Pipe fabricators keep asking us for a CNC pipe cutting machine they can afford. They're small shops that make pipework and trusses, and they still mark saddles by hand and grind them to fit. It has to cut saddles, holes and mitres in steel pipe from 40 to 320 mm, up to 8 m long and up to 800 kg on the machine, with joints that close within about 1 mm. Most work is 100 A plasma. Thick wall needs an oxy-fuel torch on the same machine, and that one may be set by hand. Both torches have 28 mm barrels; allow 3 kg for the plasma torch and its lead.

Speeds: 6.5 m/min along the pipe, 3 m/min across it over at least 250 mm, 1.2 m/min up and down, and round the pipe at up to 20 rpm. It gets one 230 V, 16 A single-phase socket and may draw 1.1 kW without the plasma source. Gas hoses connect to EN 560. Keep it within 12 x 2.5 m of floor and under 2.5 t. Pipe comes in on an overhead hoist, so leave room for it. Slag and sparks go everywhere, and the halls swing from 5 to 35 °C. People will work anywhere along the pipe, so they need a stop within reach, and releasing it must not start anything.

We'd build about sixty a year to order. Aim for a factory cost of 15,000 euros without the plasma source. We're a welding and machine shop: bar comes in 6 m lengths, and we have nothing that can machine a ten metre bed flat, so don't design one that needs it.

**Design reasoning**

**Who moves, the pipe or the torch**

A saddle needs motion along the pipe and round it at the same time. A ring that carries the torch round a fixed pipe would wind up the plasma lead and the gas hoses at every turn. I turn the pipe instead. The worst case is 800 kg of 320 mm pipe: inertia about 800 x 0.16² = 20.5 kg m², so reaching 20 rpm (2.1 rad/s) in half a second takes 86 N m. I set the chuck drive at 120 N m.

A portal over the bed would hold the torch stiffly, but it needs a second 10 m track and stands in the way of the hoist and of whoever adjusts the supports. An arm reaching in from one side leaves the top and the front open. The price is overhang: the torch sits 950 mm from the middle of the track, 1,100 with the arm out. With about 10 kg at the tip that is 108 N m, or 415 N up and down on guide rods 260 mm apart, which two rollers a side take along their axes; the maker's axial rating must confirm it.

**Ten metres straight without machining ten metres**

Ground profile rails would want a machined seat, which we can't make and the cost doesn't allow. The track is a 270 mm wide aluminium extrusion in three lengths, the longest 5,740 mm. A 12 mm hardened rod is rolled into each edge. At both joints the rods reach 150 mm into the next length, so no rod joint falls at a track joint. Sixty machines use about 600 m a year, which justifies a die. The track stands on shim packs over 13 sleepers and is lined up after welding. Its M8 screws pass 20 mm holes, leaving 6 mm each way; over 30 K aluminium outgrows the steel by 10.1 m x 11e-6 x 30 = 3.3 mm.

The trestle and bed are S235 channel and box section, with the long beams in two halves, all welded together on 17 levelling feet. For the bed I buy 2 m lengths of light rail with machined heads, clipped to pads.

A 10 m screw would whip, and a belt's stiffness changes along the travel, so the carriage runs on a module 1 rack in 1,005 mm pieces. The 24-tooth pinion moves 75.4 mm a turn: 6.5 m/min is 86 rpm, or 431 rpm at the stepper behind its 5:1 gearbox. I rate the drive at 300 N. Accelerating some 50 kg at 1 m/s² takes 50 N, and I allow 100 N for the energy chain, still to be measured. A spring of about 139 N holds the pinion in mesh on a pivoting plate, so it can ride over slag. By moments about the pivot it holds to about 580 N. A stall at the 600 N peak can therefore skip a tooth in one direction, and the machine must then be homed again; the spring must be set above 139 x 600 / 580 = 144 N before release.

**A pipe that grows eightfold**

The pipe must stay on the chuck's axis, 700 mm up. Two rollers at a fixed spacing don't work: to stop a 40 mm pipe falling through, 75 mm rollers need centres under 115 mm, and a 320 mm pipe then touches only 17 degrees from the vertical and can roll off. Crossed legs with a roller at each tip spread as they sink. With 230 mm below the pivot and 140 above, the legs stand at 70 degrees for 40 mm pipe and 36 for 320, inside their range of 27 to 72.

Four supports share 800 kg. At 36 degrees, 200 kg pushes each nut outward with 2,600 N and loads the pivot with 3,300 N. The bending moment at the pivot is 84 N m in each 55 x 9.5 mm leg; with the 16 mm hole taken out that is 18 MPa. The Tr24 x 5 screw has right and left threads, so the nuts' thrusts balance within it, and it locks itself. With friction of 0.15, also where the nuts slide on the chassis, it takes about 14 N m, or 170 N at the handwheel's rim: two hands. Bearings 6203 serve as trolley wheels at about 600 N each. Legs and chassis are laser cut; screws, pins and rollers are turned.

**The headstock**

A 2.4 N m servo through 20:1 and a 25:75 gear pair gives 144 N m before losses, and turns at 1,200 rpm for 20 rpm at the chuck. The spindle has a 76 mm bore, so thin pipe can pass right through; that bore, not the load, sets the 100 mm taper roller bearings. Boring a welded housing in line would be slow. Both bearing seats are ground in one turned cartridge, which bolts to a laser-cut front plate, and the whole headstock is shimmed true to the track. Cutting current leaves the spindle through an insulated brush and not through the bearings.

The bought 250 mm chuck grips pipe up to 170 mm from outside and larger pipe from inside. Its usual jaws would open to only 311 mm there, too little for 320 mm pipe with a wall under about 4.5 mm. I order it with jaws whose outer step stands 5 mm further out: 311 + 2 x 5 = 321 mm.

**Arm, torches and leads**

The whole arm slides through the carriage on the same rollers and rack drive, rated at 150 N. It is an extrusion again: 100 N at the lifter, 990 mm beyond the nearest roller, bends that overhang 0.25 mm. That sag changes by less than 0.2 mm over the stroke, and the controller finds the pipe by touching it with the torch's shield.

The lifter has a Tr12 x 3 screw, which holds the torch without a brake. At 400 rpm it makes 1.2 m/min; 100 N takes about 0.13 N m at the thread plus guide friction, and the motor gives 0.35. The tip travels from 667 to 798 mm above the floor, enough for pipe up to 180 mm with 7 mm left above it for piercing. Above that the torch is set higher in its clamp. A longer stroke would mean a taller, heavier head.

The flame torch hangs on a bought hand riser behind the arm, leaning 13 degrees. Drawn back 25.6 mm, it points at the pipe's axis. Its raised tip is then 211 mm from that axis, so a 40 mm pipe at 6 mm stand-off takes 185 of the 190 mm stroke.

Leads and hoses run in a closed energy chain behind the trestle, away from sparks. Fuel ports have left-hand threads to EN 560. Stop buttons sit on the carriage and the headstock, and a third on a magnet with a 12 m lead goes to whichever handwheel is in use. Releasing one starts nothing: reset restores power, and a separate key starts the program.

**Putting it together**

Weld and paint the frame, lay the rails, then push the track lengths onto each other's rods, shim them and fit the racks. The headstock and trolleys follow. The carriage slides on from the track's end, the arm goes through it, then the lifter and torches go on, and the plasma source and the leads come last. For service, the carriage cover lifts off over the arm once its heat shield is unscrewed and slid aside, the headstock hood comes away while the incoming cables stay on the base, and the chain's lids snap open, so a lead comes out with its plugs on.

**Against the brief**

- Pipe of 40 to 320 mm: met, with the torch reset above 180 mm and inside gripping above 170.
- 8 m length: met. The torch covers 9,360 mm and leaves a 300 mm tail at the chuck; half of that tail is the price of the flame torch, see below.
- 800 kg: shown only if the supports share it evenly, so they must be set with care. With two carrying it all, the legs see 2 x 18 = 36 MPa of S235's 235; wheels, nuts and bed are still to be worked out for that.
- Speeds and turning: the ratios give them, but the lift has nothing in hand at 400 rpm and is to be timed under load; if it lags, it needs a faster motor. The travel takes 300 x 0.012 / 5 = 0.72 N m plus losses at 431 rpm, to be checked on the stepper's curve at 24 V. Across: 300 mm, met.
- 3 kg at the torch: met; it bends the arm under 0.1 mm.
- 28 mm barrels and EN 560: met, with bores of 28.02 and 28.1 mm and G1/4 ports.
- Supply: at a 300 N m peak and 20 rpm the chuck takes 630 W; with gear, motor and drive losses that is 630 / 0.75 + 200 / 0.88 = 1,070 W, too near 1,100 on estimated losses. At the rated 120 N m it is 250 / 0.75 + 200 / 0.88 = 560 W, so the servo drive must be capped well below the peak.
- Floor: about 10.6 x 2.1 m of the 12 x 2.5 m with the arm drawn back, met.
- Mass: about 2.0 of 2.5 t estimated, with the plasma source and a 127 mm pipe; to be weighed.
- Joints within 1 mm: to be tested, above all on long pipe, where heat shifts the travel, see the next line.
- 5 to 35 °C: the track's holes have room for its growth, 3.3 of 6 mm, but whether it slides under its tightened screws is to be tested, and their torque set to suit. Over 8 m of pipe it still shifts the cuts by 8 m x 11e-6 x 30 = 2.6 mm, so a contact thermometer must come in the box. The controller must ask for the track's temperature before each program and scale the travel to it; neither is in the model yet. With a reading 2 K out, 8 m x 11e-6 x 2 = 0.2 mm remains. The pipe must have taken the hall's temperature first. The error this leaves over a long pipe, and wear from slag, are to be tested.
- Stops: releasing one starts nothing, met. Within reach anywhere: met for one person who takes the loose station along, missed for a second one at another support. A pull-wire stop must run along the whole handwheel side of the bed; its height has to be worked out, clear of the handwheels and of pipe on the hoist.
- Hoist: met, but the arm's short stroke doesn't clear the bed, so the carriage parks at the near end for loading. An 8 m pipe then starts 1.3 m past the head.
- 15,000 euros: not costed, which must be done before release. Sawn channel, light rail, bearings as wheels, and extrusions with rolled-in rods serve it.

Other trade-offs: the flame torch doesn't follow an oval pipe, and in the last 140 mm of travel it comes over the jaws and would hit them if it were left down. Someone will forget to wind it up with the torch lit, so the controller must always end the travel 150 mm early, for plasma too. The model lacks that limit: its far switch trips only past the full 9,510 mm. The controller must home at the near end, away from the chuck, and allow no other travel before that. A stop cuts the steppers' power, and the carriage can then be pushed by hand unnoticed, so the controller must ask for homing after every stop as well. A branch standing on the pipe has to be turned aside before the head passes.

The pull-wire stop is not drawn yet, and there is no release without it.

design.py (build123d, millimetres) builds the pieces and their assembly, and ends with product, the parts list, where each made piece names the folder of its shop programs. Its other words: bodies: what moves as one, the first standing still; joins: how the copies of a body hold; joints: a tree, each at 0 in the pose drawn; stops: copies that meet at the end of a range; loops: pins that close a linkage; couples: gears, screws, belts and cables; springs: their two ends; cables: drawn only; order: each copy with the way it comes from, and how far; show: about six seconds of the product at work; carries: the load of its use; yearly: how many are made in a year; spec: the ratings, loads, sizes and flows of such a product; drives: what moves each axis; tools: tool points with their payload; tolerances: datums, sizes and fits that matter, by piece. Part 1 of 6:

FILE: design.py
"""CNC pipe cutting machine: a portable cutter's carriage on a trestle, beside a bed with a driven chuck and four scissor supports.

x runs across the bed toward the handwheels, y along the pipe toward the headstock, z up. The pipe's axis lies at x = 0.
"""

import math
from contextlib import contextmanager

from build123d import *


X, Y, Z = (1, 0, 0), (0, 1, 0), (0, 0, 1)
NX, NY, NZ = (-1, 0, 0), (0, -1, 0), (0, 0, -1)
SIDES = (-1, 1)
STANDING = (Align.CENTER, Align.CENTER, Align.MIN)
HANGING = (Align.CENTER, Align.CENTER, Align.MAX)
CORNER = (Align.MIN, Align.MIN, Align.MIN)

# Stock thicknesses and bar sizes
SHEET, BEND_R, BRACKET_R = 1.9, 2, 4
PLATE_3, PLATE_5, PLATE_10, PLATE_13, PLATE_16 = 3.04, 4.76, 9.53, 12.7, 15.88
BAR_6, BAR_10, BAR_13, BAR_16, BAR_19, BAR_22, BAR_25, BAR_32 = 6.35, 9.525, 12.7, 15.875, 19.05, 22.225, 25.4, 31.75
BAR_38, BAR_51, BAR_64, BAR_76, BAR_102 = 38.1, 50.8, 63.5, 76.2, 101.6

# Metric threads: coarse pitch, clearance hole, countersink
PITCH = {3: 0.5, 4: 0.7, 5: 0.8, 6: 1, 8: 1.25, 10: 1.5, 12: 1.75, 16: 2}
CLEARANCE = {3: 3.4, 4: 4.5, 5: 5.5, 6: 6.6, 8: 9, 10: 11, 12: 13.5}
SINK = 2.24  # head of an ISO 10642 screw, in thread diameters
POINT = 0.3  # length of a 118 degree drill point, in diameters
TR_CREST = 0.25  # room over each crest of a trapezoidal thread, ISO 2904
TR_PLAY = 0.25  # off the pitch diameter of a trapezoidal screw, fit 7H/7e
SEAT_FIT = 0.01  # interference of a ball bearing, which is also held both ways
JOURNAL_FIT = 0.006  # the same on the lead screw's thin journal
BUSH_FIT, PRESS_FIT = 0.05, 0.06
GRIP_FIT = 0.04  # by which jaws and plugs are drawn into what they grip
COVER_PLAY = 0.3  # to each side, between a welded cover and what it drops over
TAPER_FIT = 0.03  # interference of the spindle's bearings
LEAD_IN = 0.4  # chamfer at the mouth of a seat
EDGE_BREAK = 0.3  # on the cut edges of sheet and plate that a hand meets
DOWEL_OVER, DOWEL_FIT, DOWEL_PLAY = 0.01, 0.02, 0.03  # an m6 dowel is tight in a hole reamed undersize, and slides into one reamed oversize
SHIM_T, SHIM_SIZE, SHIM_SLOT = BAR_19 - BAR_16, 50, 13  # a pack of slotted shims, made up to suit at each screw

# Pipe
AXIS_Z = 700
PIPE_D, PIPE_WALL, PIPE_START = 127, 4.5, 1357
MOUTH_R, MOUTH_AT = 102, (-38, PIPE_START)  # the cylinder that the pipe's end is shaped to
STUB_D, STUB_Y, STUB_LEAN, STUB_L = 114.3, 1968, 45, 385

# Frame
CHANNEL, FLANGE, WEB = 114.3, 50.8, 4.76
TOP_CHANNEL, MID_FLANGE = 101.6, 31.75
BASE_TOP, TRESTLE_TOP = 120, 830
BASE_Z = BASE_TOP - CHANNEL / 2
POST_H = TRESTLE_TOP - TOP_CHANNEL - BASE_TOP
TRESTLE_L, BED_L = 10180, 10500
TRACK_X, TRESTLE_W, MID_X = -950, 270, -695
REAR_X, FRONT_X = TRACK_X - TRESTLE_W / 2, TRACK_X + TRESTLE_W / 2
POST_LEAN = math.degrees(math.atan((MID_X - FRONT_X) / POST_H))
POST_Y = (82, 2042, 3192, 5152, 6302, 8262, 10062)
LONG_TIE_Y = tuple(y - 75 if y > 200 else y + 75 for y in POST_Y)
BED_W, BED_WALL, BED_R = 624, 3, 4
DECK_SHEETS, DECK_TOP = 5, BASE_TOP + PLATE_3
DECK_L = BED_L / DECK_SHEETS
BED_FOOT_X, BED_FOOT_Y, FOOT_ACCESS = 110, (450, 1500), 24  # in each deck sheet
DECK_HOLD_Y = (250, DECK_L - 250)  # holes under the rails, by which a sheet is screwed down to have its edges broken
TRESTLE_FOOT_X, LUG_Z = -980, 45
SLEEPER_L, SLEEPER_HOLE, CLAMP_BAR_L = TRESTLE_W, 20, 150  # the wide holes leave 6 mm each way for lining up the track and for its growth in heat
SLEEPER_Y = (150, 845, 1145, 2180, 3190, 4170, 5150, 6000, 6680, 6980, 8260, 9150, 10060)
TROLLEY_STOP_Y, TROLLEY_STOP_H = (20, 9990), 180
SHELF_Y, SHELF_L, SHELF_W, SHELF_T = 3340, 680, 410, 18
SOURCE_AT, SOURCE_SIZE = (-948, 3690), (255, 560, 465)
INTERFACE_Y, INTERFACE_SIZE, INTERFACE_HOLE = 3997, (40, 90, 35), 52  # behind the source

# Bed rails: light rail 18 kg/m with a machined head
GAUGE, RAIL_L, RAIL_COUNT = 385, 2000, 5
RAIL_H, RAIL_FOOT, RAIL_HEAD, RAIL_WEB, RAIL_TOE = 90, 80, 40, 10, 8
RAIL_HOLE_Y, RAIL_HOLE_Z = (330, 630, 780, 930, 1130, 1430, 1630), 53
FISH_L, FISH_Y, FISH_Z = 260, (40, 100), 37
CLIP_Y, PAD_L = (48, 1000, 1952), 190
CLIP_W, CLIP_LIP, CLIP_GAP = 44, 18, 10
CLIP_BOLT_X, CLIP_SCREW_X = 24, -9  # from the edge of the rail's foot
CLIP_HOLE = 12  # wide for its M10, to set the gauge
RAIL_Z = DECK_TOP + BAR_13
RAIL_TOP = RAIL_Z + RAIL_H

# Track
SLEEPER_TOP = TRESTLE_TOP + BAR_16
TRACK_Z = SLEEPER_TOP + SHIM_T
TRACK_JOINTS = (0, 1085, 6825, 10120)
ROD_LAP = 150  # each rod reaches so far into the next length of track, and lines it up
ROD_JOINTS = (TRACK_JOINTS[0], *[y + ROD_LAP for y in TRACK_JOINTS[1:-1]], TRACK_JOINTS[-1])
TRACK_HALF, TRACK_WALL = TRESTLE_W / 2, 4
ROD_D, ROD_U, ROD_V, ROD_SUNK = 12, 130, 68, 2
LEDGE_U, LEDGE_V, DOME_U, DOME_V, RIM_V = 120, 62, 80, 74, 77.5
SLOT_V, SLOT_W, SLOT_LIP = 39, 8.5, 3
BOSS_U, BOSS_H = 62, 20
SPLICE_L, SPLICE_PITCH = 590, 97
END_PLATE_W, END_PLATE_H, BUFFER_U, BUFFER_V = 320, 84, 151, 68
RACK_MODULE, RACK_TEETH, RACK_COUNT, RACK_START = 1, 320, 10, 35
RACK_L = RACK_TEETH * math.pi * RACK_MODULE
RACK_HOLE_BACK, RACK_HOLE_Y = 6.8, (110, RACK_L / 2, RACK_L - 110)
BACKLASH = 0.06  # in modules
DOG_L, SWITCH_L, SWITCH_PAST = 90, 36, 5  # a limit switch trips so far past the range, and stays over its dog up to the buffers

# Grooved track roller LFR5201 for a 12 mm rod, on its stud
GROOVED_D, GROOVED_W, GROOVED_RACE = 35, 15.9, 22
GROOVED_REACH, GROOVED_DROP = 21.75, 17  # from its axis to the rod's, and from its middle to the plate that carries it
STUD_D, STUD_L, STUD_THROW = 10, 25, 1  # the studs opposite the rack are eccentric, and are turned until the play is gone

# Carriage; its own frame has x from the track's middle, y from its front face, z from the underside of the base
CARRIAGE_Y = 1360
CARRIAGE_Z = TRACK_Z + ROD_V + GROOVED_DROP
TRAVEL = (-1290, 8220)
COVER_W, COVER_L, COVER_H, COVER_KNEE, COVER_BEVEL = 340, 490, 266, 108, 36
COVER_SLOPE = COVER_H - COVER_KNEE
COVER_PROFILE = [(0, 0), (0, COVER_KNEE), (COVER_SLOPE, COVER_H), (COVER_L - COVER_BEVEL, COVER_H), (COVER_L, COVER_H - COVER_BEVEL), (COVER_L, 0)]
COVER_SCREW_Y = (248, 470)  # the rear threads lie clear of the roller studs' seats
SHIELD_GAP, SHIELD_DROP, SHIELD_T, SHIELD_HOLE_Y = 10, 47, 1.9, (248, 416)
SHIELD_STUDS = ((34, 28), (458, 28), (190, 240), (440, 240))
X_ROLLER_Y = (35, 455)
X_DRIVE_Y, X_SWITCH_Y = 250, (145, 340)
SWITCH_U = LEDGE_U - BAR_16 / 2
PANEL_SIZE, PANEL_CUT, PANEL_SCREW, PANEL_DEEP = (298, 202), (270, 176), (143, 94), 48
SUPPLY_Y, SUPPLY_SIZE, SUPPLY_HOLES = 72, (215, 115, 30), (75, 25)
DRIVER_X, DRIVER_Y, DRIVER_SIZE, DRIVER_HOLE = (55, 100), 225, (34, 100, 76), 56
BOARD_AT, BOARD_SIZE, BOARD_HOLES, BOARD_T, BOARD_STAND = (-11, 220), (76, 130), (33, 60), 1.6, 8
BOARD_PLUGS = dict(supply=(-19, -57), travel=(29, -44), arm=(29, -29), controller=(29, 22), fan=(-31, -36), safety=(-31, -22), contact=(4, -37), plasma=(-31, -1), valve=(-31, 20), lifter=(-31, 43))
SAFETY_AT, SAFETY_SIZE, SAFETY_HOLE = (28, 318), (22.5, 99, 114.5), 56  # safety relay
EARTH_AT, COVER_EARTH_AT = (-150, 120), (100, 78)  # on the base and on the left side
INLET_AT, FAN_AT, STOP_AT, RESET_AT = (150, 90), (250, 95), (330, 210), (385, 210)  # on the left side
SOCKET_AT = dict(signal=(195, 41), stop=(232, 41), plasma=(269, 41), lifter=(310, 41), valve=(345, 41))
SOCKET_PINS = dict(signal=6, stop=8, plasma=9, lifter=7, valve=2)  # no plug fits another's socket
FAN_HOLE, INLET_HOLE = 25, 20
LEAD_D = dict(lead=15, oxygen=13, fuel=13, mains=8, signal=8, stop=8, plasma=7, lifter=7, valve=5, work=11, station=7)
GROMMET_WALL, GROMMET_LIP = 1, 1.2

# Energy chain, in a trough behind the trestle. It is fixed at the far end, so its upper run always glides on its lower one
CHAIN_W, CHAIN_H, CHAIN_ROOM, CHAIN_R, CHAIN_PITCH, CHAIN_PLAY = 120, 36, (103, 25), 75, 46, 3.5
CHAIN_END_L, CHAIN_SCREW = 100, (20, 80)  # end brackets; their screws, across and along
TROUGH_COUNT, TROUGH_Z, TROUGH_H = 5, 672, 98
TROUGH_L, TROUGH_W = TRESTLE_L / TROUGH_COUNT, CHAIN_W + 2 * (CHAIN_PLAY + SHEET)
TROUGH_X, CHAIN_Z = REAR_X - TROUGH_W / 2, TROUGH_Z + SHEET + CHAIN_H / 2
ANCHOR_Y, LOOP_Y = 9880, 775  # where the links end, and the middle of the bend
LANE = dict(lead=41, mains=26, oxygen=10, fuel=-6, stop=-22, signal=-34, plasma=-45)  # from the chain's middle
CHAIN_DIVIDERS = (19, -15)  # keep the gas hoses from the cables
TOW_Y, TOW_U, TOW_FOOT, TOW_SCREW = 360, (-262, -151), 54, (-160, (18, 43))
TOW_Z = CHAIN_Z + 2 * CHAIN_R
TOW_DROP = CARRIAGE_Z - TOW_Z - CHAIN_H / 2 - 1
SUPPLY_PLATE_Y, SUPPLY_PLATE_H, SUPPLY_UNION_X = 10165, 48, dict(oxygen=17, fuel=-13)

# Rack drive, about its pinion: z toward the motor, the rack on the -x side
PINION_TEETH, PINION_FACE, PINION_HUB, PINION_BORE = 24, 15, 20, 12
PINION_KEY = (4, 4, 25, 2.5, 1.8)  # DIN 6885: width, height, length, depth in shaft and in hub
PINION_R = PINION_TEETH * RACK_MODULE / 2
PINION_END, PINION_L, PINION_SCREW = -34.5, 38, 30
NEMA_SIDE, NEMA_HOLE, NEMA_PILOT = 57, 23.57, 38.1  # NEMA 23 face
REDUCER_L, STEPPER_L, STEPPER_SHAFT = 45, 76, 40
REDUCER_SEAT, REDUCER_POCKET, PINION_KEY_Z = 7, 58.5, -17.5  # the gearbox is sunk in its plate, so that its shaft reaches through the teeth
SWING_PIVOT, SWING_HOLD, SWING_TAIL, SWING_ANGLE = -50, 50, 76, 3
SWING_W, SWING_END, TAIL_W = 70, 62, 20
SPRING_D, SPRING_WIRE, SPRING_FITTED, SPRING_FREE, SPRING_COILS = 12, 1.8, 35, 49, 10
SWING_LAND, SWING_SINK = 11.9, 14.5  # under the heads of the shoulder screws
POST_START, POST_L, POST_SCREW_Y = 66, 44, (90, 103)

# Arm; its section has u from the front face, v from the underside
ARM_Y, ARM_Z, ARM_W, ARM_H, ARM_TIP = 1745, 988, 45, 98, 15
ARM_L = 1375
ARM_TAIL = ARM_TIP - ARM_L
ARM_STROKE, ARM_OVERRUN = 150, 10
ARM_WALL, ARM_BACK, ARM_VOID, ARM_ROD_U, ARM_ROD_V = 4, 8, (16, 70), 35, (6, 92)
ARM_GROOVES, ARM_LIP = (14, 28, 82), 3
ARM_RACK_V, ARM_RACK_L, ARM_RACK_GAPS, ARM_RACK_HOLE = 82, 384, 107, 180
ARM_RACK_U = ARM_LIP + BAR_16 / 2
ARM_CAP_SCREWS, ARM_CAP_W = ((11, 8), (11, 75)), 55
UPRIGHT_Y = ARM_Y + ARM_ROD_U + GROOVED_DROP
UPRIGHT_HALF, UPRIGHT_H, Y_ROLLER_U, UPRIGHT_SCREW_U = 140, 172, 112, (-90, 0, 90)
UPRIGHT_DOWEL, UPRIGHT_DOWEL_U = (6, 20), 128
STAND_U, STAND_H, STAND_SCREW_U = (-118, 70), 190, (-85, -25, 45)
Y_PINION_Z = ARM_Z + ARM_RACK_V + BAR_16 - RACK_MODULE + PINION_R
STAND_Y = ARM_Y + ARM_RACK_U + PINION_FACE / 2 + PINION_END
ARM_SIDE_V, ARM_STOP_V = 43, 62  # heights of the switch and the lead brackets, and of the end stops
BRACKET_X, BRACKET_LEG, BRACKET_FOOT, BRACKET_H, BRACKET_SCREW = (-1350, -330), 125, 34, 84, (22, 14)
LEAD_WAYS = dict(lead=(1895, 1056), oxygen=(1895, 1031), fuel=(1895, 1006), lifter=(1870, 1044), valve=(1870, 1018))  # y and z
LEAD_DETOUR = 20  # of the lifter's and the valve's cable, behind the flame torch
LEAD_SLOTS = dict(lead=0, oxygen=0, fuel=0, lifter=90, valve=-90)  # each way is open to an edge: a lead is laid in whole, and a slit grommet keeps it there

# Lifter; its own frame has x and y from the quill's axis, z from its underside
QUILL_Y, LIFTER_Z, LIFTER_H, LIFTER_WALL, LIFTER_R = 1690, 987, 185, 3, 4
LIFTER_MID = ARM_Y - BAR_76 / 2 - QUILL_Y
LIFTER_TUBE_L = LIFTER_H - 2 * PLATE_10
LIFTER_SCREW_X, LIFTER_SCREW_Z = 3, (35, 54)
LIFTER_DOWEL, LIFTER_DOWEL_Z = (5, 12), (22, 66)  # set the lifter plumb, and keep the nut bar in its tube
GUIDE_D, GUIDE_AT, GUIDE_ENTRY = 7.938, (12.5, 30), 3.3
SLIDE_Y, SLIDE_Z, QUILL_SEAT = (-16, 42), 114, (21, 8)
BUMPER_D, BUMPER_H = 12, 5
LIFT = (PLATE_10 + BUMPER_H - SLIDE_Z, LIFTER_H - PLATE_10 - BUMPER_H - BAR_25 - SLIDE_Z)
QUILL_BORE, QUILL_BOTTOM = 14.225, -57
LIFT_SCREW, LIFT_LEAD = 12, 3  # Tr12 x 3
MOUNT_D, MOUNT_BORE, MOUNT_H, MOUNT_HOLE = 37, 19.5, 25, 14
COUPLING_SCREW_Z = (6, 16)
LIFT_MOTOR_L, ENCODER_L = 50, 12
TORCH_D, TORCH_Y, TORCH_TOP, STANDOFF = 28, -77, 1130, 3
CLAMP_END, CLAMP_SCREW_Y, CLAMP_SLIT, SADDLE_T, SADDLE_SCREW_X = 30, 21, 2, 19, 20
CLAMP_Y, SADDLE_Y = (TORCH_Y + CLAMP_SLIT / 2, CLAMP_END), (TORCH_Y - CLAMP_SLIT / 2 - SADDLE_T, TORCH_Y - CLAMP_SLIT / 2)

# Riser: the flame torch's rack and pinion slide. Its frame has x from the torch's axis, y from the arm's back, z along the torch from the pinion
RISER_AT, RISER_TILT, RISER_STROKE, RISER_TEETH = (-52, 1036), 13, 190, 18
RISER_RACK_X, RISER_RACK_Y, RISER_GAPS, RISER_PLAY = 29, 25, 69, 0.06  # the rack's middle and its toothed face
RISER_W, RISER_DEEP, RISER_H = 24, 46, 46
RISER_FOOT, RISER_SCREW, RISER_SPIGOT = (20, 8), (5, 15), (10, 4)
RISER_PIN, RISER_TAIL = 4, 8  # the stop pin, and the rack's length past the stroke
RISER_SHAFT, RISER_JOURNAL, KNOB_D, KNOB_X = 8, 21, 36, (-68, -52)
RISER_R = RISER_TEETH * RACK_MODULE / 2
KNOB_Y = RISER_RACK_Y - RACK_MODULE + RISER_R
HOLDER_L, HOLDER_BORE_Y, HOLDER_SIDE, HOLDER_GROOVE = 61, 38, 21, (BAR_16 + 0.2, 3)
FLAME_TIP, FLAME_STANDOFF = -134, 6

# Gas block; its own frame starts at its lower corner nearest the lifter
GAS_AT, GAS_L = (22, 1765), 70
GAS_PORT_X, GAS_PORT_Y = dict(fuel=12, preheat=39, cutting=69), 12
VALVE_AT, GALLERY_Z, G_QUARTER = (86, 52), (12, 26), (13.157, 1.337)
GAS_SCREWS = ((25, 35), (54, 62))
VALVE_NOSE = (8, 21)  # the valve's sealing nose: diameter, depth
TAIL_L = 42  # a hose union
GAS_SHELF_END, GAS_SHELF_NECK, GAS_SHELF_SCREW_X, GAS_SHELF_SCREW_U = 155, 52, (-14, -36), 12

# Headstock; along the spindle, s counts from the housing's front face
HEAD_Y, HEAD_W, HEAD_TOP, HEAD_BEVEL = 10140, 400, 850, 45
HEAD_L = 345
HEAD_PAD_TOP = DECK_TOP + BAR_16
HEAD_BASE_Z = HEAD_PAD_TOP + SHIM_T
HEAD_FLOOR = HEAD_BASE_Z + PLATE_13
HOOD_H = HEAD_TOP - HEAD_FLOOR
HOOD_PROFILE = [(-HEAD_W / 2, 0), (-HEAD_W / 2, HOOD_H - HEAD_BEVEL), (HEAD_BEVEL - HEAD_W / 2, HOOD_H), (HEAD_W / 2 - HEAD_BEVEL, HOOD_H), (HEAD_W / 2, HOOD_H - HEAD_BEVEL), (HEAD_W / 2, 0)]
HEAD_AXIS = AXIS_Z - HEAD_FLOOR
HOOD_SCREW_V, WALL_SCREW_V = (50, 330, 610), (50, 400)
HEAD_BASE_W, HEAD_BASE_S, HEAD_BOLT_X, HEAD_BOLT_S, HEAD_PAD_L = 480, (-20, 355), 222, (25, 310), 520
MOTOR_PLATE_S, WALL_H, MOTOR_PLATE_SIZE, MOTOR_PLATE_SCREW = 232, 445, (170, 110), (70, 35)
WALL_S = MOTOR_PLATE_S - PLATE_13
BRACE_X, BRACE_V = 150, (330, 650)
CARTRIDGE_D, CARTRIDGE_S, CARTRIDGE_BORE, CARTRIDGE_FLANGE, CARTRIDGE_CIRCLE = 180, (-18, 212), 139.7, 225, 204
TAPER = (100, 150, 32, 24)  # bearing 32020: bore, outside, width, width of the cup
CUP_S = (18, 176)
CAP_T, CAP_CIRCLE, SEAL = 14, 165, (120, 140, 12)
SPINDLE_S, SPINDLE_BORE, NOSE_D, NOSE_L, NOSE_CIRCLE = (-55, 314), 76.2, 130, 20, 103
NUT_THREAD, NUT_RELIEF = (95, 2), (92, 4)  # for a lock nut KM19
GEAR_S, GEAR_FACE, GEAR_MODULE, GEAR_TEETH, DRIVE_TEETH = 262, 30, 3, 75, 25
GEAR_CENTRES = GEAR_MODULE * (GEAR_TEETH + DRIVE_TEETH) / 2
GEAR_KEY, DRIVE_KEY = (12, 8, 26, 5, 3.3), (6, 6, 25, 3.5, 2.8)  # DIN 6885: width, height, length, depth in shaft and in hub
SERVO_SHAFT, SERVO_PILOT, SERVO_CIRCLE, GEARHEAD_L, SERVO_L = 22, 80, 100, 104, 108
GEAR_WASHER_T, GUARD_TUBE, GUARD_GAP = 6, (88.9, 3.2), 4
BRUSH_R, BRUSH_SCREW, BRUSH_SIZE, BRUSH_HOLDER = 78, 24, (32, 16), (62, 24)
BRUSH_PAD_T, BRUSH_SLEEVE = 3, (7, 11, 1.5)  # insulation under the holder and round its screws (outside, collar, its thickness)
CHUCK_D, CHUCK_L, CHUCK_REGISTER, CHUCK_CIRCLE, CHUCK_BORE, JAW_L = 250, 80, 206, 226, 80, 40  # three-jaw chuck, size 250
JAW_R = (20, 85)  # pipe of 40 to 170 mm is gripped from outside; larger pipe, up to 320 mm, from inside on the steps
BACKPLATE_T, REGISTER_H, NOSE_PLAY = 25, 4, 0.1
CHUCK_S = SPINDLE_S[0] + REGISTER_H - BACKPLATE_T
AMPLIFIER_AT, CONTACTOR_AT = (120, 115), (-120, 115)
HEAD_VENT_V, HEAD_VENT_PITCH, HEAD_VENT_COUNT, HEAD_VENT = 220, (100, 18), (3, 6), (80, 6)  # in the back
HEAD_STOP_AT, STATION_AT, STATION_SIZE, STATION_MAGNET = (-120, 600), (-100, 400), (68, 68, 53), (50, 10)  # on the back
GLAND_X, GLAND_V = dict(work=-120, supply=-80, mains=-40, stop=0, signal=40, station=80), 60
GLAND_PLATE, GLAND_NOTCH = (330, 105), (290, 85)
HEAD_EARTH_AT, HOOD_EARTH_AT, BOND_AT, PAD_EARTH_X = (-60, 60), (-60, 135), (-222, 190), -253
WALL_PLUG_AT = (-80, 11000, 29)

# Trolley; its own frame has x and y from its middle, z from the floor
TROLLEY_Y = (2376, 4476, 6996, 9446)
HANDLE_ANGLE = (215, 60, 280, 10)
TROLLEY_W, TROLLEY_L, TROLLEY_Z, TROLLEY_H, TROLLEY_KNEE, TROLLEY_ROOF = 580, 392, 270, 138, 73, 240
TROLLEY_PROFILE = [(-TROLLEY_L / 2, 0), (-TROLLEY_L / 2, TROLLEY_KNEE), (-TROLLEY_ROOF / 2, TROLLEY_H), (TROLLEY_ROOF / 2, TROLLEY_H), (TROLLEY_L / 2, TROLLEY_KNEE), (TROLLEY_L / 2, 0)]
TROLLEY_SCREW_X, ROOF_SLOT, ROOF_SEAM = (-245, -50, 50, 245), (372, 24), 1
CHASSIS_TOP = TROLLEY_Z + PLATE_10
WHEEL_Y, CHEEK_GAP, CHEEK_H, CHEEK_SCREW, AXLE_END = 158, 41, 58, 22, (12, 8)
CHEEK_LEAD, CHEEK_FLOAT = 3, 2.5  # the front rail guides; at the rear one the cheeks stand off by a washer each
B6203 = (17, 40, 12)
WHEEL_Z = RAIL_TOP + B6203[1] / 2
SCREW_Z, SCREW_D, SCREW_LEAD, JOURNAL = 322, 24, 5, 16  # Tr24 x 5
LEG_LOW, LEG_HIGH, LEG_W, LEG_IN, LEG_OUT = 230, 140, 55, 58, 68
ROOF_SLOT_Y = LEG_OUT - 0.25
LEG_RANGE = (27, 72)  # on the chuck's axis the rollers touch a 40 mm pipe 58 degrees from the vertical, and a 320 mm pipe 35
LEG_WEB_AT, LEG_WEB_SCREW, PIVOT_D = (68, 19), 20, 16  # the web's screws lie flush, so that the outer legs pass
ROLLER_D, ROLLER_L, ROLLER_BORE = 75, 100, 25
SPACER_TUBE, SPACER_PLAY = (21.3, 2), 0.4
HANDWHEEL_D, HANDWHEEL_X, HUB_L, HUB_PIN = 180, 297, 34, 14


def leg_angle(pipe_d):
    """The legs' angle at which a pipe in the rollers lies on the chuck's axis."""
    leg, rise, reach = LEG_LOW + LEG_HIGH, AXIS_Z - SCREW_Z, (pipe_d + ROLLER_D) / 2
    a, c = leg**2 - LEG_HIGH**2, rise**2 + LEG_HIGH**2 - reach**2
    return math.degrees(math.asin((rise * leg - math.sqrt((rise * leg) ** 2 - a * c)) / a))


LEG_ANGLE = leg_angle(PIPE_D)
NUT_X, NUT_OUT, NUT_IN = (LEG_LOW * math.cos(math.radians(a)) for a in (LEG_ANGLE, *LEG_RANGE))
COLLAR_X, SHOULDER_X = round(NUT_IN - BAR_38 / 2), round(NUT_OUT + BAR_38 / 2)
BUSH = (16, 22, 16, 28, 3)  # flanged sintered bush: bore, outside, length, flange, its thickness
END_PLAY = 0.1
STAND_X, STAND_SCREW_Y = SHOULDER_X + END_PLAY + BUSH[4], 21


# ---------------------------------------------------------------- features that many pieces share


def drilled(d, points, along, depth, sink=None):
    """Holes through a wall of that depth."""
    return [dict(points=points, along=along, d=d, depth=depth + 0.5, sink=sink)]


def clear(size, points, along, depth, sunk=False):
    """Clearance holes for a metric screw."""
    return drilled(CLEARANCE[size], points, along, depth, SINK * size if sunk else None)


def tapped(size, points, along, depth, through=False, pitch=None):
    """Threads of that depth, blind or through a wall; a negative pitch is left-handed."""
    lead = abs(pitch or PITCH[size])
    thread = depth + 2.2 * lead * through
    return [dict(points=points, along=along, d=round(size - lead, 1), depth=thread + 2.5 * lead, tap=size, tap_depth=thread, pitch=pitch)]


def gas_port(gas, point, along, depth, through=False):
    """G1/4 to EN 560: left-handed for fuel gas, so that the hoses can't be mixed up."""
    return tapped(G_QUARTER[0], [point], along, depth, through, -G_QUARTER[1] if gas == "fuel" else G_QUARTER[1])


def reamed(d, points, along, depth):
    """Holes to H7 through a wall, with a lead-in."""
    return [dict(points=points, along=along, d=round(d - (0.3 if d <= 13 else 0.5), 1), depth=depth + 2.5, ream=d, sink=d + 2 * LEAD_IN)]


def lead_in(d, point, along=NZ):
    """Chamfers the mouth of a bore in the part that is being built."""
    with Locations(Plane(point, z_dir=along)):
        Cone(d / 2 + LEAD_IN, d / 2, LEAD_IN, align=STANDING, mode=Mode.SUBTRACT)


def drill(holes):
    """Cuts a list of holes into the part that is being built."""
    for hole in holes:
        d = hole.get("ream") or hole["d"]
        mouths = [Plane(point, z_dir=hole["along"]) for point in hole["points"]]
        with Locations(*mouths):
            Cylinder(d / 2, hole["depth"], align=STANDING, mode=Mode.SUBTRACT)
            if hole.get("tap"):
                Cylinder(hole["tap"] / 2, hole["tap_depth"], align=STANDING, mode=Mode.SUBTRACT)
            if hole.get("sink"):
                Cone(hole["sink"] / 2, d / 2, (hole["sink"] - d) / 2, align=STANDING, mode=Mode.SUBTRACT)
        with Locations(*[mouth.offset(hole["depth"]) for mouth in mouths]):
            Cone(d / 2, 0, POINT * d, align=STANDING, mode=Mode.SUBTRACT)


def circle_of(count, diameter, z, start=0):
    turns = [math.radians(start + 360 * k / count) for k in range(count)]
    return [(diameter / 2 * math.cos(t), diameter / 2 * math.sin(t), z) for t in turns]


def corners(x, y, z=None):
    return [(a * x, b * y) if z is None else (a * x, b * y, z) for a in SIDES for b in SIDES]


def turned(outside, inside=(), holes=()):
    """A round piece from its outside and its bore, each as (diameter, z) with z rising."""
    bore = list(inside) or [(0, outside[0][1]), (0, outside[-1][1])]
    with BuildPart() as piece:
        with BuildSketch(Plane.XZ):
            Polygon(*[(d / 2, z) for d, z in [*outside, *bore[::-1]]], align=None)
        revolve(axis=Axis.Z)
        drill(holes)
    return piece.part


def ring(outside, bore, length, start=0):
    return turned([(outside, start), (outside, start + length)], [(bore, start), (bore, start + length)])


def tube(section, length):
    outside, wall = section
    return ring(outside, outside - 2 * wall, length)


def eased(d, start, end, edge=0.5):
    """A plain diameter with a chamfer at both ends; a negative edge chamfers a bore."""
    return [(d - 2 * edge, start), (d, start + abs(edge)), (d, end - abs(edge)), (d - 2 * edge, end)]


def bar(width, height, length, holes=()):
    """A sawn length of flat bar along z."""
    with BuildPart() as piece:
        Box(width, height, length, align=STANDING)
        drill(holes)
    return piece.part


def channel(width, flange, length, holes=()):
    """A sawn length of channel along z, its back on y = 0."""
    with BuildPart() as piece:
        with BuildSketch():
            Rectangle(width, flange, align=(Align.CENTER, Align.MIN))
            with Locations((0, WEB)):
                Rectangle(width - 2 * WEB, flange, align=(Align.CENTER, Align.MIN), mode=Mode.SUBTRACT)
        extrude(amount=length)
        drill(holes)
    return piece.part


def box_tube(width, height, wall, radius, length, holes=()):
    with BuildPart() as piece:
        with BuildSketch():
            RectangleRounded(width, height, radius)
            RectangleRounded(width - 2 * wall, height - 2 * wall, radius - wall, mode=Mode.SUBTRACT)
        extrude(amount=length)
        drill(holes)
    return piece.part


def inset(points, depth):
    """An open line of corners, moved by depth to its right."""
    ways = [(Vector(b) - Vector(a)).normalized() for a, b in zip(points, points[1:])]
    normals = [Vector(w.Y, -w.X) for w in ways]
    pairs = zip([normals[0], *normals], [*normals, normals[-1]])
    return [tuple(Vector(p) + (m + n) * (depth / (1 + m.dot(n))))[:2] for p, (m, n) in zip(points, pairs)]


def silhouette(profile, depth=0.0):
    """The closed outline of a bent cover, or of the room at a depth under its skin."""
    with BuildSketch() as outline:
        with BuildLine():
            line = FilletPolyline(*inset(profile, depth), radius=BEND_R + SHEET - depth)
            Line(line @ 1, line @ 0)
        make_face()
    return outline.sketch


def bent_section(profile, thickness=SHEET, radius=BEND_R):
    """Sheet bent to the right at each corner of its outer skin."""
    inner = inset(profile, thickness)
    with BuildSketch() as section:
        with BuildLine():
            FilletPolyline(*profile, radius=radius + thickness)
            FilletPolyline(*inner, radius=radius)
            Line(profile[0], inner[0])
            Line(profile[-1], inner[-1])
        make_face()
    return section.sketch


def tooth_gaps(module, teeth):
    """The gaps of a 20 degree involute spur gear that has a tooth on +x."""
    pitch, angle = module * teeth / 2, math.radians(20)
    base, root, beyond = pitch * math.cos(angle), pitch - 1.25 * module, pitch + 1.1 * module

    def flank(r, side):
        roll = math.acos(min(base / r, 1))
        half = (math.pi / 2 + BACKLASH) / teeth - (math.tan(angle) - angle) + (math.tan(roll) - roll)
        turn = math.pi / teeth + side * half
        return r * math.cos(turn), r * math.sin(turn)

    start = max(base, root)
    with BuildSketch() as gap:
        with BuildLine():
            for side in SIDES:
                ThreePointArc(*[flank(r, side) for r in (start, (start + beyond) / 2, beyond)])
                if root < base:
                    Line(flank(root, side), flank(base, side))
            Line(flank(root, -1), flank(root, 1))
            Line(flank(beyond, -1), flank(beyond, 1))
        make_face()
    with BuildSketch() as gaps:
        with PolarLocations(0, teeth):
            add(gap.sketch)
    return gaps.sketch


def rack(length, gaps, holes):
    """Square bar along x with its tooth tips on z = 0 and its gaps about the middle."""
    step, slope, depth = math.pi * RACK_MODULE, math.tan(math.radians(20)), 2.25 * RACK_MODULE
    mouth = step / 4 + BACKLASH * RACK_MODULE / 2 + RACK_MODULE * slope
    gap = [(-mouth, 0), (depth * slope - mouth, -depth), (mouth - depth * slope, -depth), (mouth, 0)]
    teeth = [(length / 2 + (k - (gaps - 1) / 2) * step + x, z) for k in range(gaps) for x, z in gap]
    with BuildPart() as piece:
        with BuildSketch(Plane.XZ.offset(BAR_16 / 2)):
            add(Face(Wire.make_polygon([(0, -BAR_16), (length, -BAR_16), (length, 0), *teeth[::-1], (0, 0)])))
        extrude(amount=BAR_16, dir=Y)
        drill(holes)
    return piece.part


# ---------------------------------------------------------------- frame and bed

SHORT_TIE_L = MID_X - REAR_X - FLANGE
LONG_TIE_L = -BED_W / 2 - MID_X - WEB
BED_TIE_L = BED_W - 2 * FLANGE
LEANING_POST_L = POST_H / math.cos(math.radians(POST_LEAN))
SLEEPER_HOLES = drilled(SLEEPER_HOLE, [(0, 0, SLEEPER_L / 2 + side * BOSS_U) for side in SIDES], Y, WEB)
CLAMP_BAR_HOLES = clear(8, [(0, BAR_6 / 2, CLAMP_BAR_L / 2 + side * BOSS_U) for side in SIDES], NY, BAR_6)
FOOT_LUG_HOLES = tapped(16, [(0, BAR_19 / 2, BAR_64 / 2)], NY, BAR_19, through=True)
RAIL_PAD_HOLES = tapped(10, [(0, BAR_13 / 2, PAD_L / 2 + side * (RAIL_FOOT / 2 + CLIP_BOLT_X)) for side in SIDES], NY, BAR_13, through=True)
RAIL_CLIP_HOLES = drilled(CLIP_HOLE, [(CLIP_BOLT_X, 0, 0)], Z, BAR_25) + tapped(8, [(CLIP_SCREW_X, 0, CLIP_GAP)], Z, BAR_25 - CLIP_GAP, through=True)
FISHPLATE_HOLES = tapped(10, [(0, BAR_10 / 2, FISH_L / 2 + side * y) for side in SIDES for y in FISH_Y], NY, BAR_10, through=True)
HEADSTOCK_PAD_HOLES = (tapped(12, [(0, BAR_16 / 2, HEAD_PAD_L / 2 + side * HEAD_BOLT_X) for side in SIDES], NY, BAR_16, through=True)
                       + tapped(4, [(0, BAR_16 / 2, HEAD_PAD_L / 2 + PAD_EARTH_X)], NY, 11))
TROUGH_PROFILE = [(TROUGH_W / 2, TROUGH_H), (TROUGH_W / 2, 0), (-TROUGH_W / 2, 0), (-TROUGH_W / 2, TROUGH_H)]
ANCHOR_SCREWS = [(side * CHAIN_SCREW[0], 0, (ANCHOR_Y + CHAIN_SCREW[1]) % TROUGH_L) for side in SIDES]
DECK_HOLDS = [(y, side * GAUGE / 2) for y in DECK_HOLD_Y for side in SIDES]
SHELF_X = REAR_X + SHELF_W / 2 + 5
SOURCE_SHELF_HOLES = clear(4, [(SHELF_X - SOURCE_AT[0] + side * INTERFACE_HOLE, SHELF_T / 2, INTERFACE_Y - SHELF_Y) for side in SIDES], NY, SHELF_T)


def make_back_beam():
    return channel(CHANNEL, FLANGE, TRESTLE_L / 2)


def make_middle_beam():
    return channel(CHANNEL, MID_FLANGE, TRESTLE_L / 2)


def make_top_beam():
    return channel(TOP_CHANNEL, FLANGE, TRESTLE_L / 2)


def make_bed_beam():
    return box_tube(CHANNEL, FLANGE, BED_WALL, BED_R, BED_L / 2)


def make_upright_post():
    return channel(CHANNEL, FLANGE, POST_H)


def make_leaning_post():
    rise = FLANGE * math.tan(math.radians(POST_LEAN))
    with BuildPart() as post:
        add(channel(CHANNEL, FLANGE, LEANING_POST_L + rise))
        with BuildSketch(Plane.YZ):
            Polygon((0, 0), (FLANGE, rise), (FLANGE, LEANING_POST_L + rise), (0, LEANING_POST_L), align=None)
        extrude(amount=CHANNEL, both=True, mode=Mode.INTERSECT)
    return post.part


def make_post_foot():
    return channel(CHANNEL, FLANGE, CHANNEL)


def make_short_tie():
    return channel(CHANNEL, FLANGE, SHORT_TIE_L)


def make_long_tie():
    return channel(TOP_CHANNEL, FLANGE, LONG_TIE_L)


def make_bed_tie():
    return channel(CHANNEL, FLANGE, BED_TIE_L)


def make_sleeper():
    return channel(BAR_64, BAR_16, SLEEPER_L, SLEEPER_HOLES)


def make_clamp_bar():
    return bar(BAR_38, BAR_6, CLAMP_BAR_L, CLAMP_BAR_HOLES)


def make_trolley_stop():
    return channel(CHANNEL, MID_FLANGE, TROLLEY_STOP_H)


def make_foot_lug():
    return bar(BAR_64, BAR_19, BAR_64, FOOT_LUG_HOLES)


def make_deck_sheet():
    with BuildPart() as sheet:
        with BuildSketch():
            Rectangle(DECK_L, BED_W - 3 * BED_R, align=(Align.MIN, Align.CENTER))
            with Locations(*[(y, -BED_FOOT_X) for y in BED_FOOT_Y]):
                Circle(FOOT_ACCESS / 2, mode=Mode.SUBTRACT)
            with Locations(*DECK_HOLDS):
                Circle(CLEARANCE[5] / 2, mode=Mode.SUBTRACT)
        extrude(amount=PLATE_3)
    return sheet.part


def make_rail_pad():
    return bar(BAR_64, BAR_13, PAD_L, RAIL_PAD_HOLES)


def make_rail_clip():
    with BuildPart() as clip:
        with Locations((-CLIP_LIP, 0, 0)):
            Box(BAR_64, CLIP_W, BAR_25, align=(Align.MIN, Align.CENTER, Align.MIN))
            Box(CLIP_LIP, CLIP_W, CLIP_GAP, align=(Align.MIN, Align.CENTER, Align.MIN), mode=Mode.SUBTRACT)
        drill(RAIL_CLIP_HOLES)
    return clip.part


def make_fishplate():
    return bar(BAR_32, BAR_10, FISH_L, FISHPLATE_HOLES)


def make_headstock_pad():
    return bar(BAR_76, BAR_16, HEAD_PAD_L, HEADSTOCK_PAD_HOLES)


def make_chain_trough():
    with BuildPart() as trough:
        extrude(bent_section(TROUGH_PROFILE), amount=TROUGH_L, dir=Z)
        drill(clear(5, ANCHOR_SCREWS, Y, SHEET))
    return trough.part


def make_supply_plate():
    with BuildPart() as plate:
        with BuildSketch():
            Rectangle(TROUGH_W - 2 * SHEET, SUPPLY_PLATE_H)
            with Locations(*[(x, 0) for x in SUPPLY_UNION_X.values()]):
                Circle(13.5 / 2, mode=Mode.SUBTRACT)  # G1/4 bulkhead union
        extrude(amount=PLATE_3)
    return plate.part


def make_source_shelf():
    return bar(SHELF_W, SHELF_T, SHELF_L, SOURCE_SHELF_HOLES)


# ---------------------------------------------------------------- track

RACK_SCREW_U = LEDGE_U - RACK_HOLE_BACK
RACK_SCREW_Y = [RACK_START + k * RACK_L + y for k in range(RACK_COUNT) for y in RACK_HOLE_Y]
DOG_Y = [CARRIAGE_Y + y + end + side * (DOG_L / 2 + SWITCH_PAST) for y, end, side in zip(X_SWITCH_Y, TRAVEL, SIDES)]
SPLICE_Z = [SPLICE_L / 2 + (k - 2.5) * SPLICE_PITCH for k in range(6)]
RACK_HOLES = clear(5, [(x, BAR_16 / 2, RACK_HOLE_BACK - BAR_16) for x in RACK_HOLE_Y], NY, BAR_16, sunk=True)
SPLICE_PLATE_HOLES = clear(8, [(0, BAR_6 / 2, z) for z in SPLICE_Z], NY, BAR_6)
SPLICE_BAR_HOLES = tapped(8, [(0, BAR_6 / 2, z) for z in SPLICE_Z], NY, BAR_6, through=True)
SWITCH_DOG_HOLES = clear(5, [(0, BAR_16 / 2, DOG_L / 2)], NY, BAR_16, sunk=True)
TRACK_END_PLATE_HOLES = tapped(4, [(side * BUFFER_U, BUFFER_V, PLATE_5) for side in SIDES], NZ, PLATE_5, through=True)


def track_section():
    """Five voids under a crown that sheds slag, a groove for a rod in each rim and a T-slot in each side."""
    out, wall, rim = TRACK_HALF, TRACK_WALL, ROD_U + ROD_SUNK
    slot_back, slot_half = out - SLOT_LIP - BAR_6 - 0.9, BAR_16 / 2 + 0.3

    def under_crown(u):
        return u, DOME_V - (DOME_V - LEDGE_V) * (u / DOME_U) ** 2 - wall

    side_void = [(out - wall, wall), (out - wall, SLOT_V - slot_half - wall), (slot_back - wall, SLOT_V - slot_half - wall), (slot_back - wall, LEDGE_V - 12), (LEDGE_U - 16, LEDGE_V - 12),
                 (LEDGE_U - 20, LEDGE_V - wall), (DOME_U + 3, LEDGE_V - wall), (BOSS_U + 5, BOSS_H), (BOSS_U + 10, BOSS_H - 2), (BOSS_U + 10, wall)]
    web_void = [(BOSS_U + 1, BOSS_H + 1), under_crown(DOME_U - 1.5), under_crown(52), under_crown(28)]
    middle_void = [(0, wall), (BOSS_U - 10, wall), (BOSS_U - 10, BOSS_H - 2), (BOSS_U - 4, BOSS_H + 1), under_crown(23), under_crown(0)]
    with BuildSketch() as section:
        with BuildLine():
            Polyline((0, DOME_V), (0, 0), (out, 0), (out, LEDGE_V - 4), (rim, LEDGE_V - 1), (rim, RIM_V), (LEDGE_U, RIM_V), (LEDGE_U, LEDGE_V), (DOME_U, LEDGE_V))
            TangentArc((0, DOME_V), (DOME_U, LEDGE_V), tangent=(1, 0))
        make_face()
        for void in (side_void, web_void, middle_void):
            Polygon(*void, align=None, mode=Mode.SUBTRACT)
        with Locations((ROD_U, ROD_V)):
            Circle(ROD_D / 2, mode=Mode.SUBTRACT)
        with Locations((slot_back, SLOT_V)):
            Rectangle(out - slot_back, SLOT_W, align=(Align.MIN, Align.CENTER), mode=Mode.SUBTRACT)
            Rectangle(out - SLOT_LIP - slot_back, 2 * slot_half, align=(Align.MIN, Align.CENTER), mode=Mode.SUBTRACT)
        mirror(about=Plane.YZ)
    return section.sketch


def track_holes(index):
    start, end = TRACK_JOINTS[index:index + 2]
    ends = [(0, Z)] * (index == 0) + [(end - start, NZ)] * (end == TRACK_JOINTS[-1])
    ledge = [(RACK_SCREW_U, LEDGE_V, y - start) for y in RACK_SCREW_Y if start < y < end] + [(-SWITCH_U, LEDGE_V, y - start) for y in DOG_Y if start < y < end]
    holes = tapped(5, ledge, NY, 12, through=True)
    holes += tapped(8, [(side * BOSS_U, 0, y - start) for y in SLEEPER_Y if start < y < end for side in SIDES], Y, 13.3)
    for z, along in ends:
        holes += tapped(6, [(side * BOSS_U, BOSS_H / 2, z) for side in SIDES], along, 14)
    return holes


def track(index):
    with BuildPart() as piece:
        extrude(track_section(), amount=TRACK_JOINTS[index + 1] - TRACK_JOINTS[index], dir=Z)
        drill(track_holes(index))
    return piece.part


def make_near_track():
    return track(0)


def make_middle_track():
    return track(1)


def make_far_track():
    return track(2)


def make_splice_plate():
    return bar(BAR_38, BAR_6, SPLICE_L, SPLICE_PLATE_HOLES)


def make_splice_bar():
    return bar(BAR_16, BAR_6, SPLICE_L, SPLICE_BAR_HOLES)

def make_track_rack():
    return rack(RACK_L, RACK_TEETH, RACK_HOLES)


def make_switch_dog():
    return bar(BAR_16, BAR_16, DOG_L, SWITCH_DOG_HOLES)


def make_track_end_plate():
    with BuildPart() as plate:
        with BuildSketch():
            RectangleRounded(2 * TRACK_HALF, END_PLATE_H, 5, align=(Align.CENTER, Align.MIN))
            with Locations((0, BUFFER_V)):
                RectangleRounded(END_PLATE_W, 2 * (END_PLATE_H - BUFFER_V), 5)  # ears for the buffers
            with Locations(*[(side * BOSS_U, BOSS_H / 2) for side in SIDES]):
                Circle(CLEARANCE[6] / 2, mode=Mode.SUBTRACT)
        extrude(amount=PLATE_5)
        drill(TRACK_END_PLATE_HOLES)
    return plate.part


# ---------------------------------------------------------------- rack drive, used for travel and arm

PINION_OUTSIDE = eased(2 * (PINION_R + RACK_MODULE), 0, PINION_FACE, 0.4) + [(PINION_HUB, PINION_FACE), (PINION_HUB, PINION_L - 0.5), (PINION_HUB - 1, PINION_L)]
PINION_INSIDE = eased(PINION_BORE, 0, PINION_L, -0.4)
RACK_PINION_HOLES = tapped(4, [(0, PINION_HUB / 2, PINION_SCREW)], NY, (PINION_HUB - PINION_BORE) / 2 + 0.5, through=True)
SWING_PLATE_HOLES = (clear(5, corners(NEMA_HOLE, NEMA_HOLE, 0), Z, REDUCER_SEAT, sunk=True) + reamed(8, [(0, SWING_PIVOT, SWING_LAND)], NZ, SWING_LAND)
                     + drilled(8.5, [(TAIL_W / 2, SWING_TAIL, PLATE_16 / 2)], NX, TAIL_W))
SPRING_POST_HOLES = (tapped(6, [(BAR_19 / 2, 0, SWING_TAIL - POST_START)], NX, BAR_19, through=True)
                     + clear(5, [(0, BAR_16 / 2, y - POST_START) for y in POST_SCREW_Y], NY, BAR_16))
POST_X = -TAIL_W / 2 - BAR_19 / 2
DRIVE_OPENING = 34
SWING_SLOT, SWING_SLOT_W = round((SWING_HOLD - SWING_PIVOT) * math.sin(math.radians(SWING_ANGLE)) - 0.26, 2), 8.6


def drive_holes(place):
    """The threads that a rack drive needs in the plate under it; place turns the drive's x and y into that plate's."""
    return (tapped(6, [place(0, y) for y in (SWING_PIVOT, SWING_HOLD)], NZ, PLATE_13, through=True)
            + tapped(5, [place(POST_X, y) for y in POST_SCREW_Y], NZ, PLATE_13, through=True))


def make_rack_pinion():
    with BuildPart() as pinion:
        add(turned(PINION_OUTSIDE, PINION_INSIDE, RACK_PINION_HOLES))
        Box(PINION_BORE / 2 + PINION_KEY[4], PINION_KEY[0], PINION_L, align=(Align.MIN, Align.CENTER, Align.MIN), mode=Mode.SUBTRACT)
        extrude(tooth_gaps(RACK_MODULE, PINION_TEETH), amount=PINION_FACE, dir=Z, mode=Mode.SUBTRACT)
    return pinion.part


def make_swing_plate():
    with BuildPart() as plate:
        with BuildSketch():
            RectangleRounded(SWING_W, 2 * SWING_END, 10)
            RectangleRounded(TAIL_W, SWING_TAIL + 12, 3, align=(Align.CENTER, Align.MIN))
            Circle((NEMA_PILOT + 0.4) / 2, mode=Mode.SUBTRACT)  # takes the NEMA 23 pilot
        extrude(amount=PLATE_16)
        with BuildSketch():
            with Locations((-SWING_SLOT / 2, SWING_HOLD)):
                SlotCenterToCenter(SWING_SLOT, SWING_SLOT_W)
        extrude(amount=PLATE_16, mode=Mode.SUBTRACT)
        with BuildSketch(Plane.XY.offset(SWING_LAND)):
            with Locations((-SWING_SLOT / 2, SWING_HOLD)):
                SlotCenterToCenter(SWING_SLOT, SWING_SINK)
            with Locations((0, SWING_PIVOT)):
                Circle(SWING_SINK / 2)
        extrude(amount=PLATE_16, mode=Mode.SUBTRACT)
        with BuildSketch(Plane.XY.offset(REDUCER_SEAT)):
            RectangleRounded(REDUCER_POCKET, REDUCER_POCKET, 3.5)
        extrude(amount=PLATE_16, mode=Mode.SUBTRACT)
        drill(SWING_PLATE_HOLES)
    return plate.part


def make_spring_post():
    return bar(BAR_19, BAR_16, POST_L, SPRING_POST_HOLES)


def make_mesh_spring():
    return ring(SPRING_D, SPRING_D - 2 * SPRING_WIRE, SPRING_FITTED)


# ---------------------------------------------------------------- carriage

COVER_HALF = COVER_W / 2 - SHEET
BASE_HALF, BASE_MARGIN = COVER_HALF - COVER_PLAY, SHEET + COVER_PLAY
X_DRIVE_U = -(LEDGE_U - BAR_16 + RACK_MODULE - PINION_R)
X_STUDS = [(side * (ROD_U + GROOVED_REACH), y, 0) for side in SIDES for y in X_ROLLER_Y]
UPRIGHT_DOWELS = [(side * UPRIGHT_DOWEL_U, UPRIGHT_Y + PLATE_13 / 2 - CARRIAGE_Y, PLATE_13) for side in SIDES]
SAFETY_SCREWS = [(SAFETY_AT[0] + end * SAFETY_HOLE, SAFETY_AT[1], PLATE_13) for end in SIDES]
UPRIGHT_SCREWS = ([(u, UPRIGHT_Y + PLATE_13 / 2 - CARRIAGE_Y, 0) for u in UPRIGHT_SCREW_U], [(u, STAND_Y + PLATE_13 / 2 - CARRIAGE_Y, 0) for u in STAND_SCREW_U])
SUPPLY_SCREWS = [(x, SUPPLY_Y + y, 0) for x, y in corners(*SUPPLY_HOLES)]
DRIVER_SCREWS = [(x, DRIVER_Y + end * DRIVER_HOLE, PLATE_13) for x in DRIVER_X for end in SIDES]
BOARD_POSTS = [(BOARD_AT[0] + x, BOARD_AT[1] + y, PLATE_13) for x, y in corners(*BOARD_HOLES)]
TOW_SCREWS = [(TOW_SCREW[0], TOW_Y + y, 0) for y in TOW_SCREW[1]]
CARRIAGE_BASE_HOLES = (reamed(STUD_D, [(x, y + STUD_THROW * (x > 0), z) for x, y, z in X_STUDS], Z, PLATE_13) + reamed(UPRIGHT_DOWEL[0] + DOWEL_PLAY, UPRIGHT_DOWELS, NZ, PLATE_13)
                       + clear(6, sum(UPRIGHT_SCREWS, []), Z, PLATE_13) + clear(4, SUPPLY_SCREWS, Z, PLATE_13)
                       + tapped(5, TOW_SCREWS, Z, PLATE_13, through=True) + tapped(4, [*DRIVER_SCREWS, *SAFETY_SCREWS, (*EARTH_AT, PLATE_13)], NZ, PLATE_13, through=True) + tapped(3, BOARD_POSTS, NZ, 8)
                       + tapped(8, [(SWITCH_U, y, PLATE_13) for y in X_SWITCH_Y], NZ, PLATE_13, through=True, pitch=1)
                       + drive_holes(lambda x, y: (X_DRIVE_U + x, X_DRIVE_Y + y, PLATE_13))
                       + tapped(4, [(BASE_HALF, y, PLATE_13 / 2) for y in COVER_SCREW_Y], NX, 10) + tapped(4, [(-BASE_HALF, y, PLATE_13 / 2) for y in COVER_SCREW_Y], X, 10))
DECK_Z = CARRIAGE_Z + PLATE_13  # what stands in the carriage stands here
Y_STUDS = [(end * Y_ROLLER_U, ARM_Z + v + side * GROOVED_REACH - DECK_Z, PLATE_13) for v, side in zip(ARM_ROD_V, SIDES) for end in SIDES]
Y_SWITCH_V, Y_STOP_V = ARM_Z + ARM_SIDE_V - DECK_Z, ARM_Z + ARM_STOP_V - DECK_Z
ARM_UPRIGHT_HOLES = (reamed(STUD_D, [(u + STUD_THROW * (v < Y_SWITCH_V), v, z) for u, v, z in Y_STUDS], NZ, PLATE_13) + tapped(8, [(0, Y_SWITCH_V, 0)], Z, PLATE_13, through=True, pitch=1)
                     + reamed(UPRIGHT_DOWEL[0] - DOWEL_FIT, [(u, 0, PLATE_13 / 2) for u, _, _ in UPRIGHT_DOWELS], Y, UPRIGHT_DOWEL[1] / 2)
                     + tapped(6, [(0, Y_STOP_V, 0)], Z, PLATE_13, through=True) + tapped(6, [(u, 0, PLATE_13 / 2) for u in UPRIGHT_SCREW_U], Y, 15))
MOTOR_STAND_HOLES = drive_holes(lambda x, y: (-y, Y_PINION_Z - DECK_Z + x, PLATE_13)) + tapped(6, [(u, 0, PLATE_13 / 2) for u in STAND_SCREW_U], Y, 15)
PANEL = Plane((0, COVER_SLOPE / 2, COVER_KNEE + COVER_SLOPE / 2), x_dir=X, z_dir=(0, -1, 1))
ARM_WINDOW = (ARM_Y - 4 - CARRIAGE_Y, ARM_Z - 4 - CARRIAGE_Z, ARM_W + 11, ARM_H + 12)  # corner, width, height
TOW_PROFILE = [(TOW_Y + CHAIN_END_L, -TOW_DROP), (TOW_Y, -TOW_DROP), (TOW_Y, 0), (TOW_Y + TOW_FOOT, 0)]
CHAIN_TOW_SCREWS = [(TROUGH_X - TRACK_X + side * CHAIN_SCREW[0], TOW_Y + CHAIN_SCREW[1], PLATE_3 - TOW_DROP) for side in SIDES]


def make_carriage_base():
    with BuildPart() as base:
        with BuildSketch():
            with Locations((0, COVER_L / 2)):
                RectangleRounded(2 * BASE_HALF, COVER_L - 2 * BASE_MARGIN, 5)
            with Locations((X_DRIVE_U, X_DRIVE_Y)):
                Circle(DRIVE_OPENING / 2, mode=Mode.SUBTRACT)
        extrude(amount=PLATE_13)
        drill(CARRIAGE_BASE_HOLES)
    return base.part


def make_arm_upright():
    with BuildPart() as upright:
        with BuildSketch() as outline:
            Rectangle(2 * UPRIGHT_HALF, UPRIGHT_H, align=(Align.CENTER, Align.MIN))
            fillet(outline.vertices().group_by(Axis.Y)[-1], 6)
        extrude(amount=PLATE_13)
        drill(ARM_UPRIGHT_HOLES)
    return upright.part


def make_motor_stand():
    with BuildPart() as stand:
        with BuildSketch() as outline:
            with Locations((STAND_U[0], 0)):
                Rectangle(STAND_U[1] - STAND_U[0], STAND_H, align=(Align.MIN, Align.MIN))
            fillet(outline.vertices().group_by(Axis.Y)[-1], 10)
            with Locations((0, Y_PINION_Z - DECK_Z)):
                Circle(DRIVE_OPENING / 2, mode=Mode.SUBTRACT)
        extrude(amount=PLATE_13)
        drill(MOTOR_STAND_HOLES)
    return stand.part


def make_carriage_cover():
    with BuildPart() as cover:
        extrude(Plane.YZ * bent_section(COVER_PROFILE), amount=COVER_HALF, both=True)
        with BuildSketch(PANEL):
            RectangleRounded(*PANEL_CUT, 3)
            with Locations(*corners(*PANEL_SCREW)):
                Circle(CLEARANCE[4] / 2)
        extrude(amount=-2 * SHEET, mode=Mode.SUBTRACT)
    return cover.part


def carriage_side():
    """The outline of both sides: a notch lets the cover lift off over the arm."""
    y, z, width, height = ARM_WINDOW
    with BuildSketch() as side:
        add(silhouette(COVER_PROFILE))
        with Locations((y + width / 2, 0)):
            RectangleRounded(width, 2 * (z + height), 4, mode=Mode.SUBTRACT)
        with Locations(*[(y, PLATE_13 / 2) for y in COVER_SCREW_Y]):
            Circle(CLEARANCE[4] / 2, mode=Mode.SUBTRACT)
    return side.sketch


def make_right_side():
    with BuildPart() as side:
        with BuildSketch():
            add(carriage_side())
            with Locations(*SHIELD_STUDS):
                Circle(CLEARANCE[4] / 2, mode=Mode.SUBTRACT)
        extrude(amount=SHEET)
    return side.part


def make_left_side():
    with BuildPart() as side:
        with BuildSketch():
            add(carriage_side())
            with Locations(INLET_AT):
                RectangleRounded(27.5, 47.5, 1.5, mode=Mode.SUBTRACT)  # IEC 60320 C14 inlet
                with GridLocations(2 * INLET_HOLE, 0, 2, 1):
                    Circle(CLEARANCE[3] / 2, mode=Mode.SUBTRACT)
            with Locations(COVER_EARTH_AT):
                Circle(CLEARANCE[4] / 2, mode=Mode.SUBTRACT)
            with Locations(STOP_AT, RESET_AT):
                Circle(22.3 / 2, mode=Mode.SUBTRACT)  # IEC 60947 button, 22 mm
            with Locations(*SOCKET_AT.values()):
                Circle(16.2 / 2, mode=Mode.SUBTRACT)  # GX16 socket
            with Locations(FAN_AT):
                with Locations(*corners(FAN_HOLE, FAN_HOLE)):
                    Circle(CLEARANCE[4] / 2, mode=Mode.SUBTRACT)
                for row in range(-3, 4):
                    with Locations((0, 7.5 * row)):
                        SlotOverall(2 * math.sqrt(28**2 - (7.5 * row) ** 2), 4.5, mode=Mode.SUBTRACT)
                with Locations((0, 85)):
                    with GridLocations(52, 14, 2, 4):
                        SlotOverall(42, 5, mode=Mode.SUBTRACT)
        extrude(amount=SHEET)
    return side.part
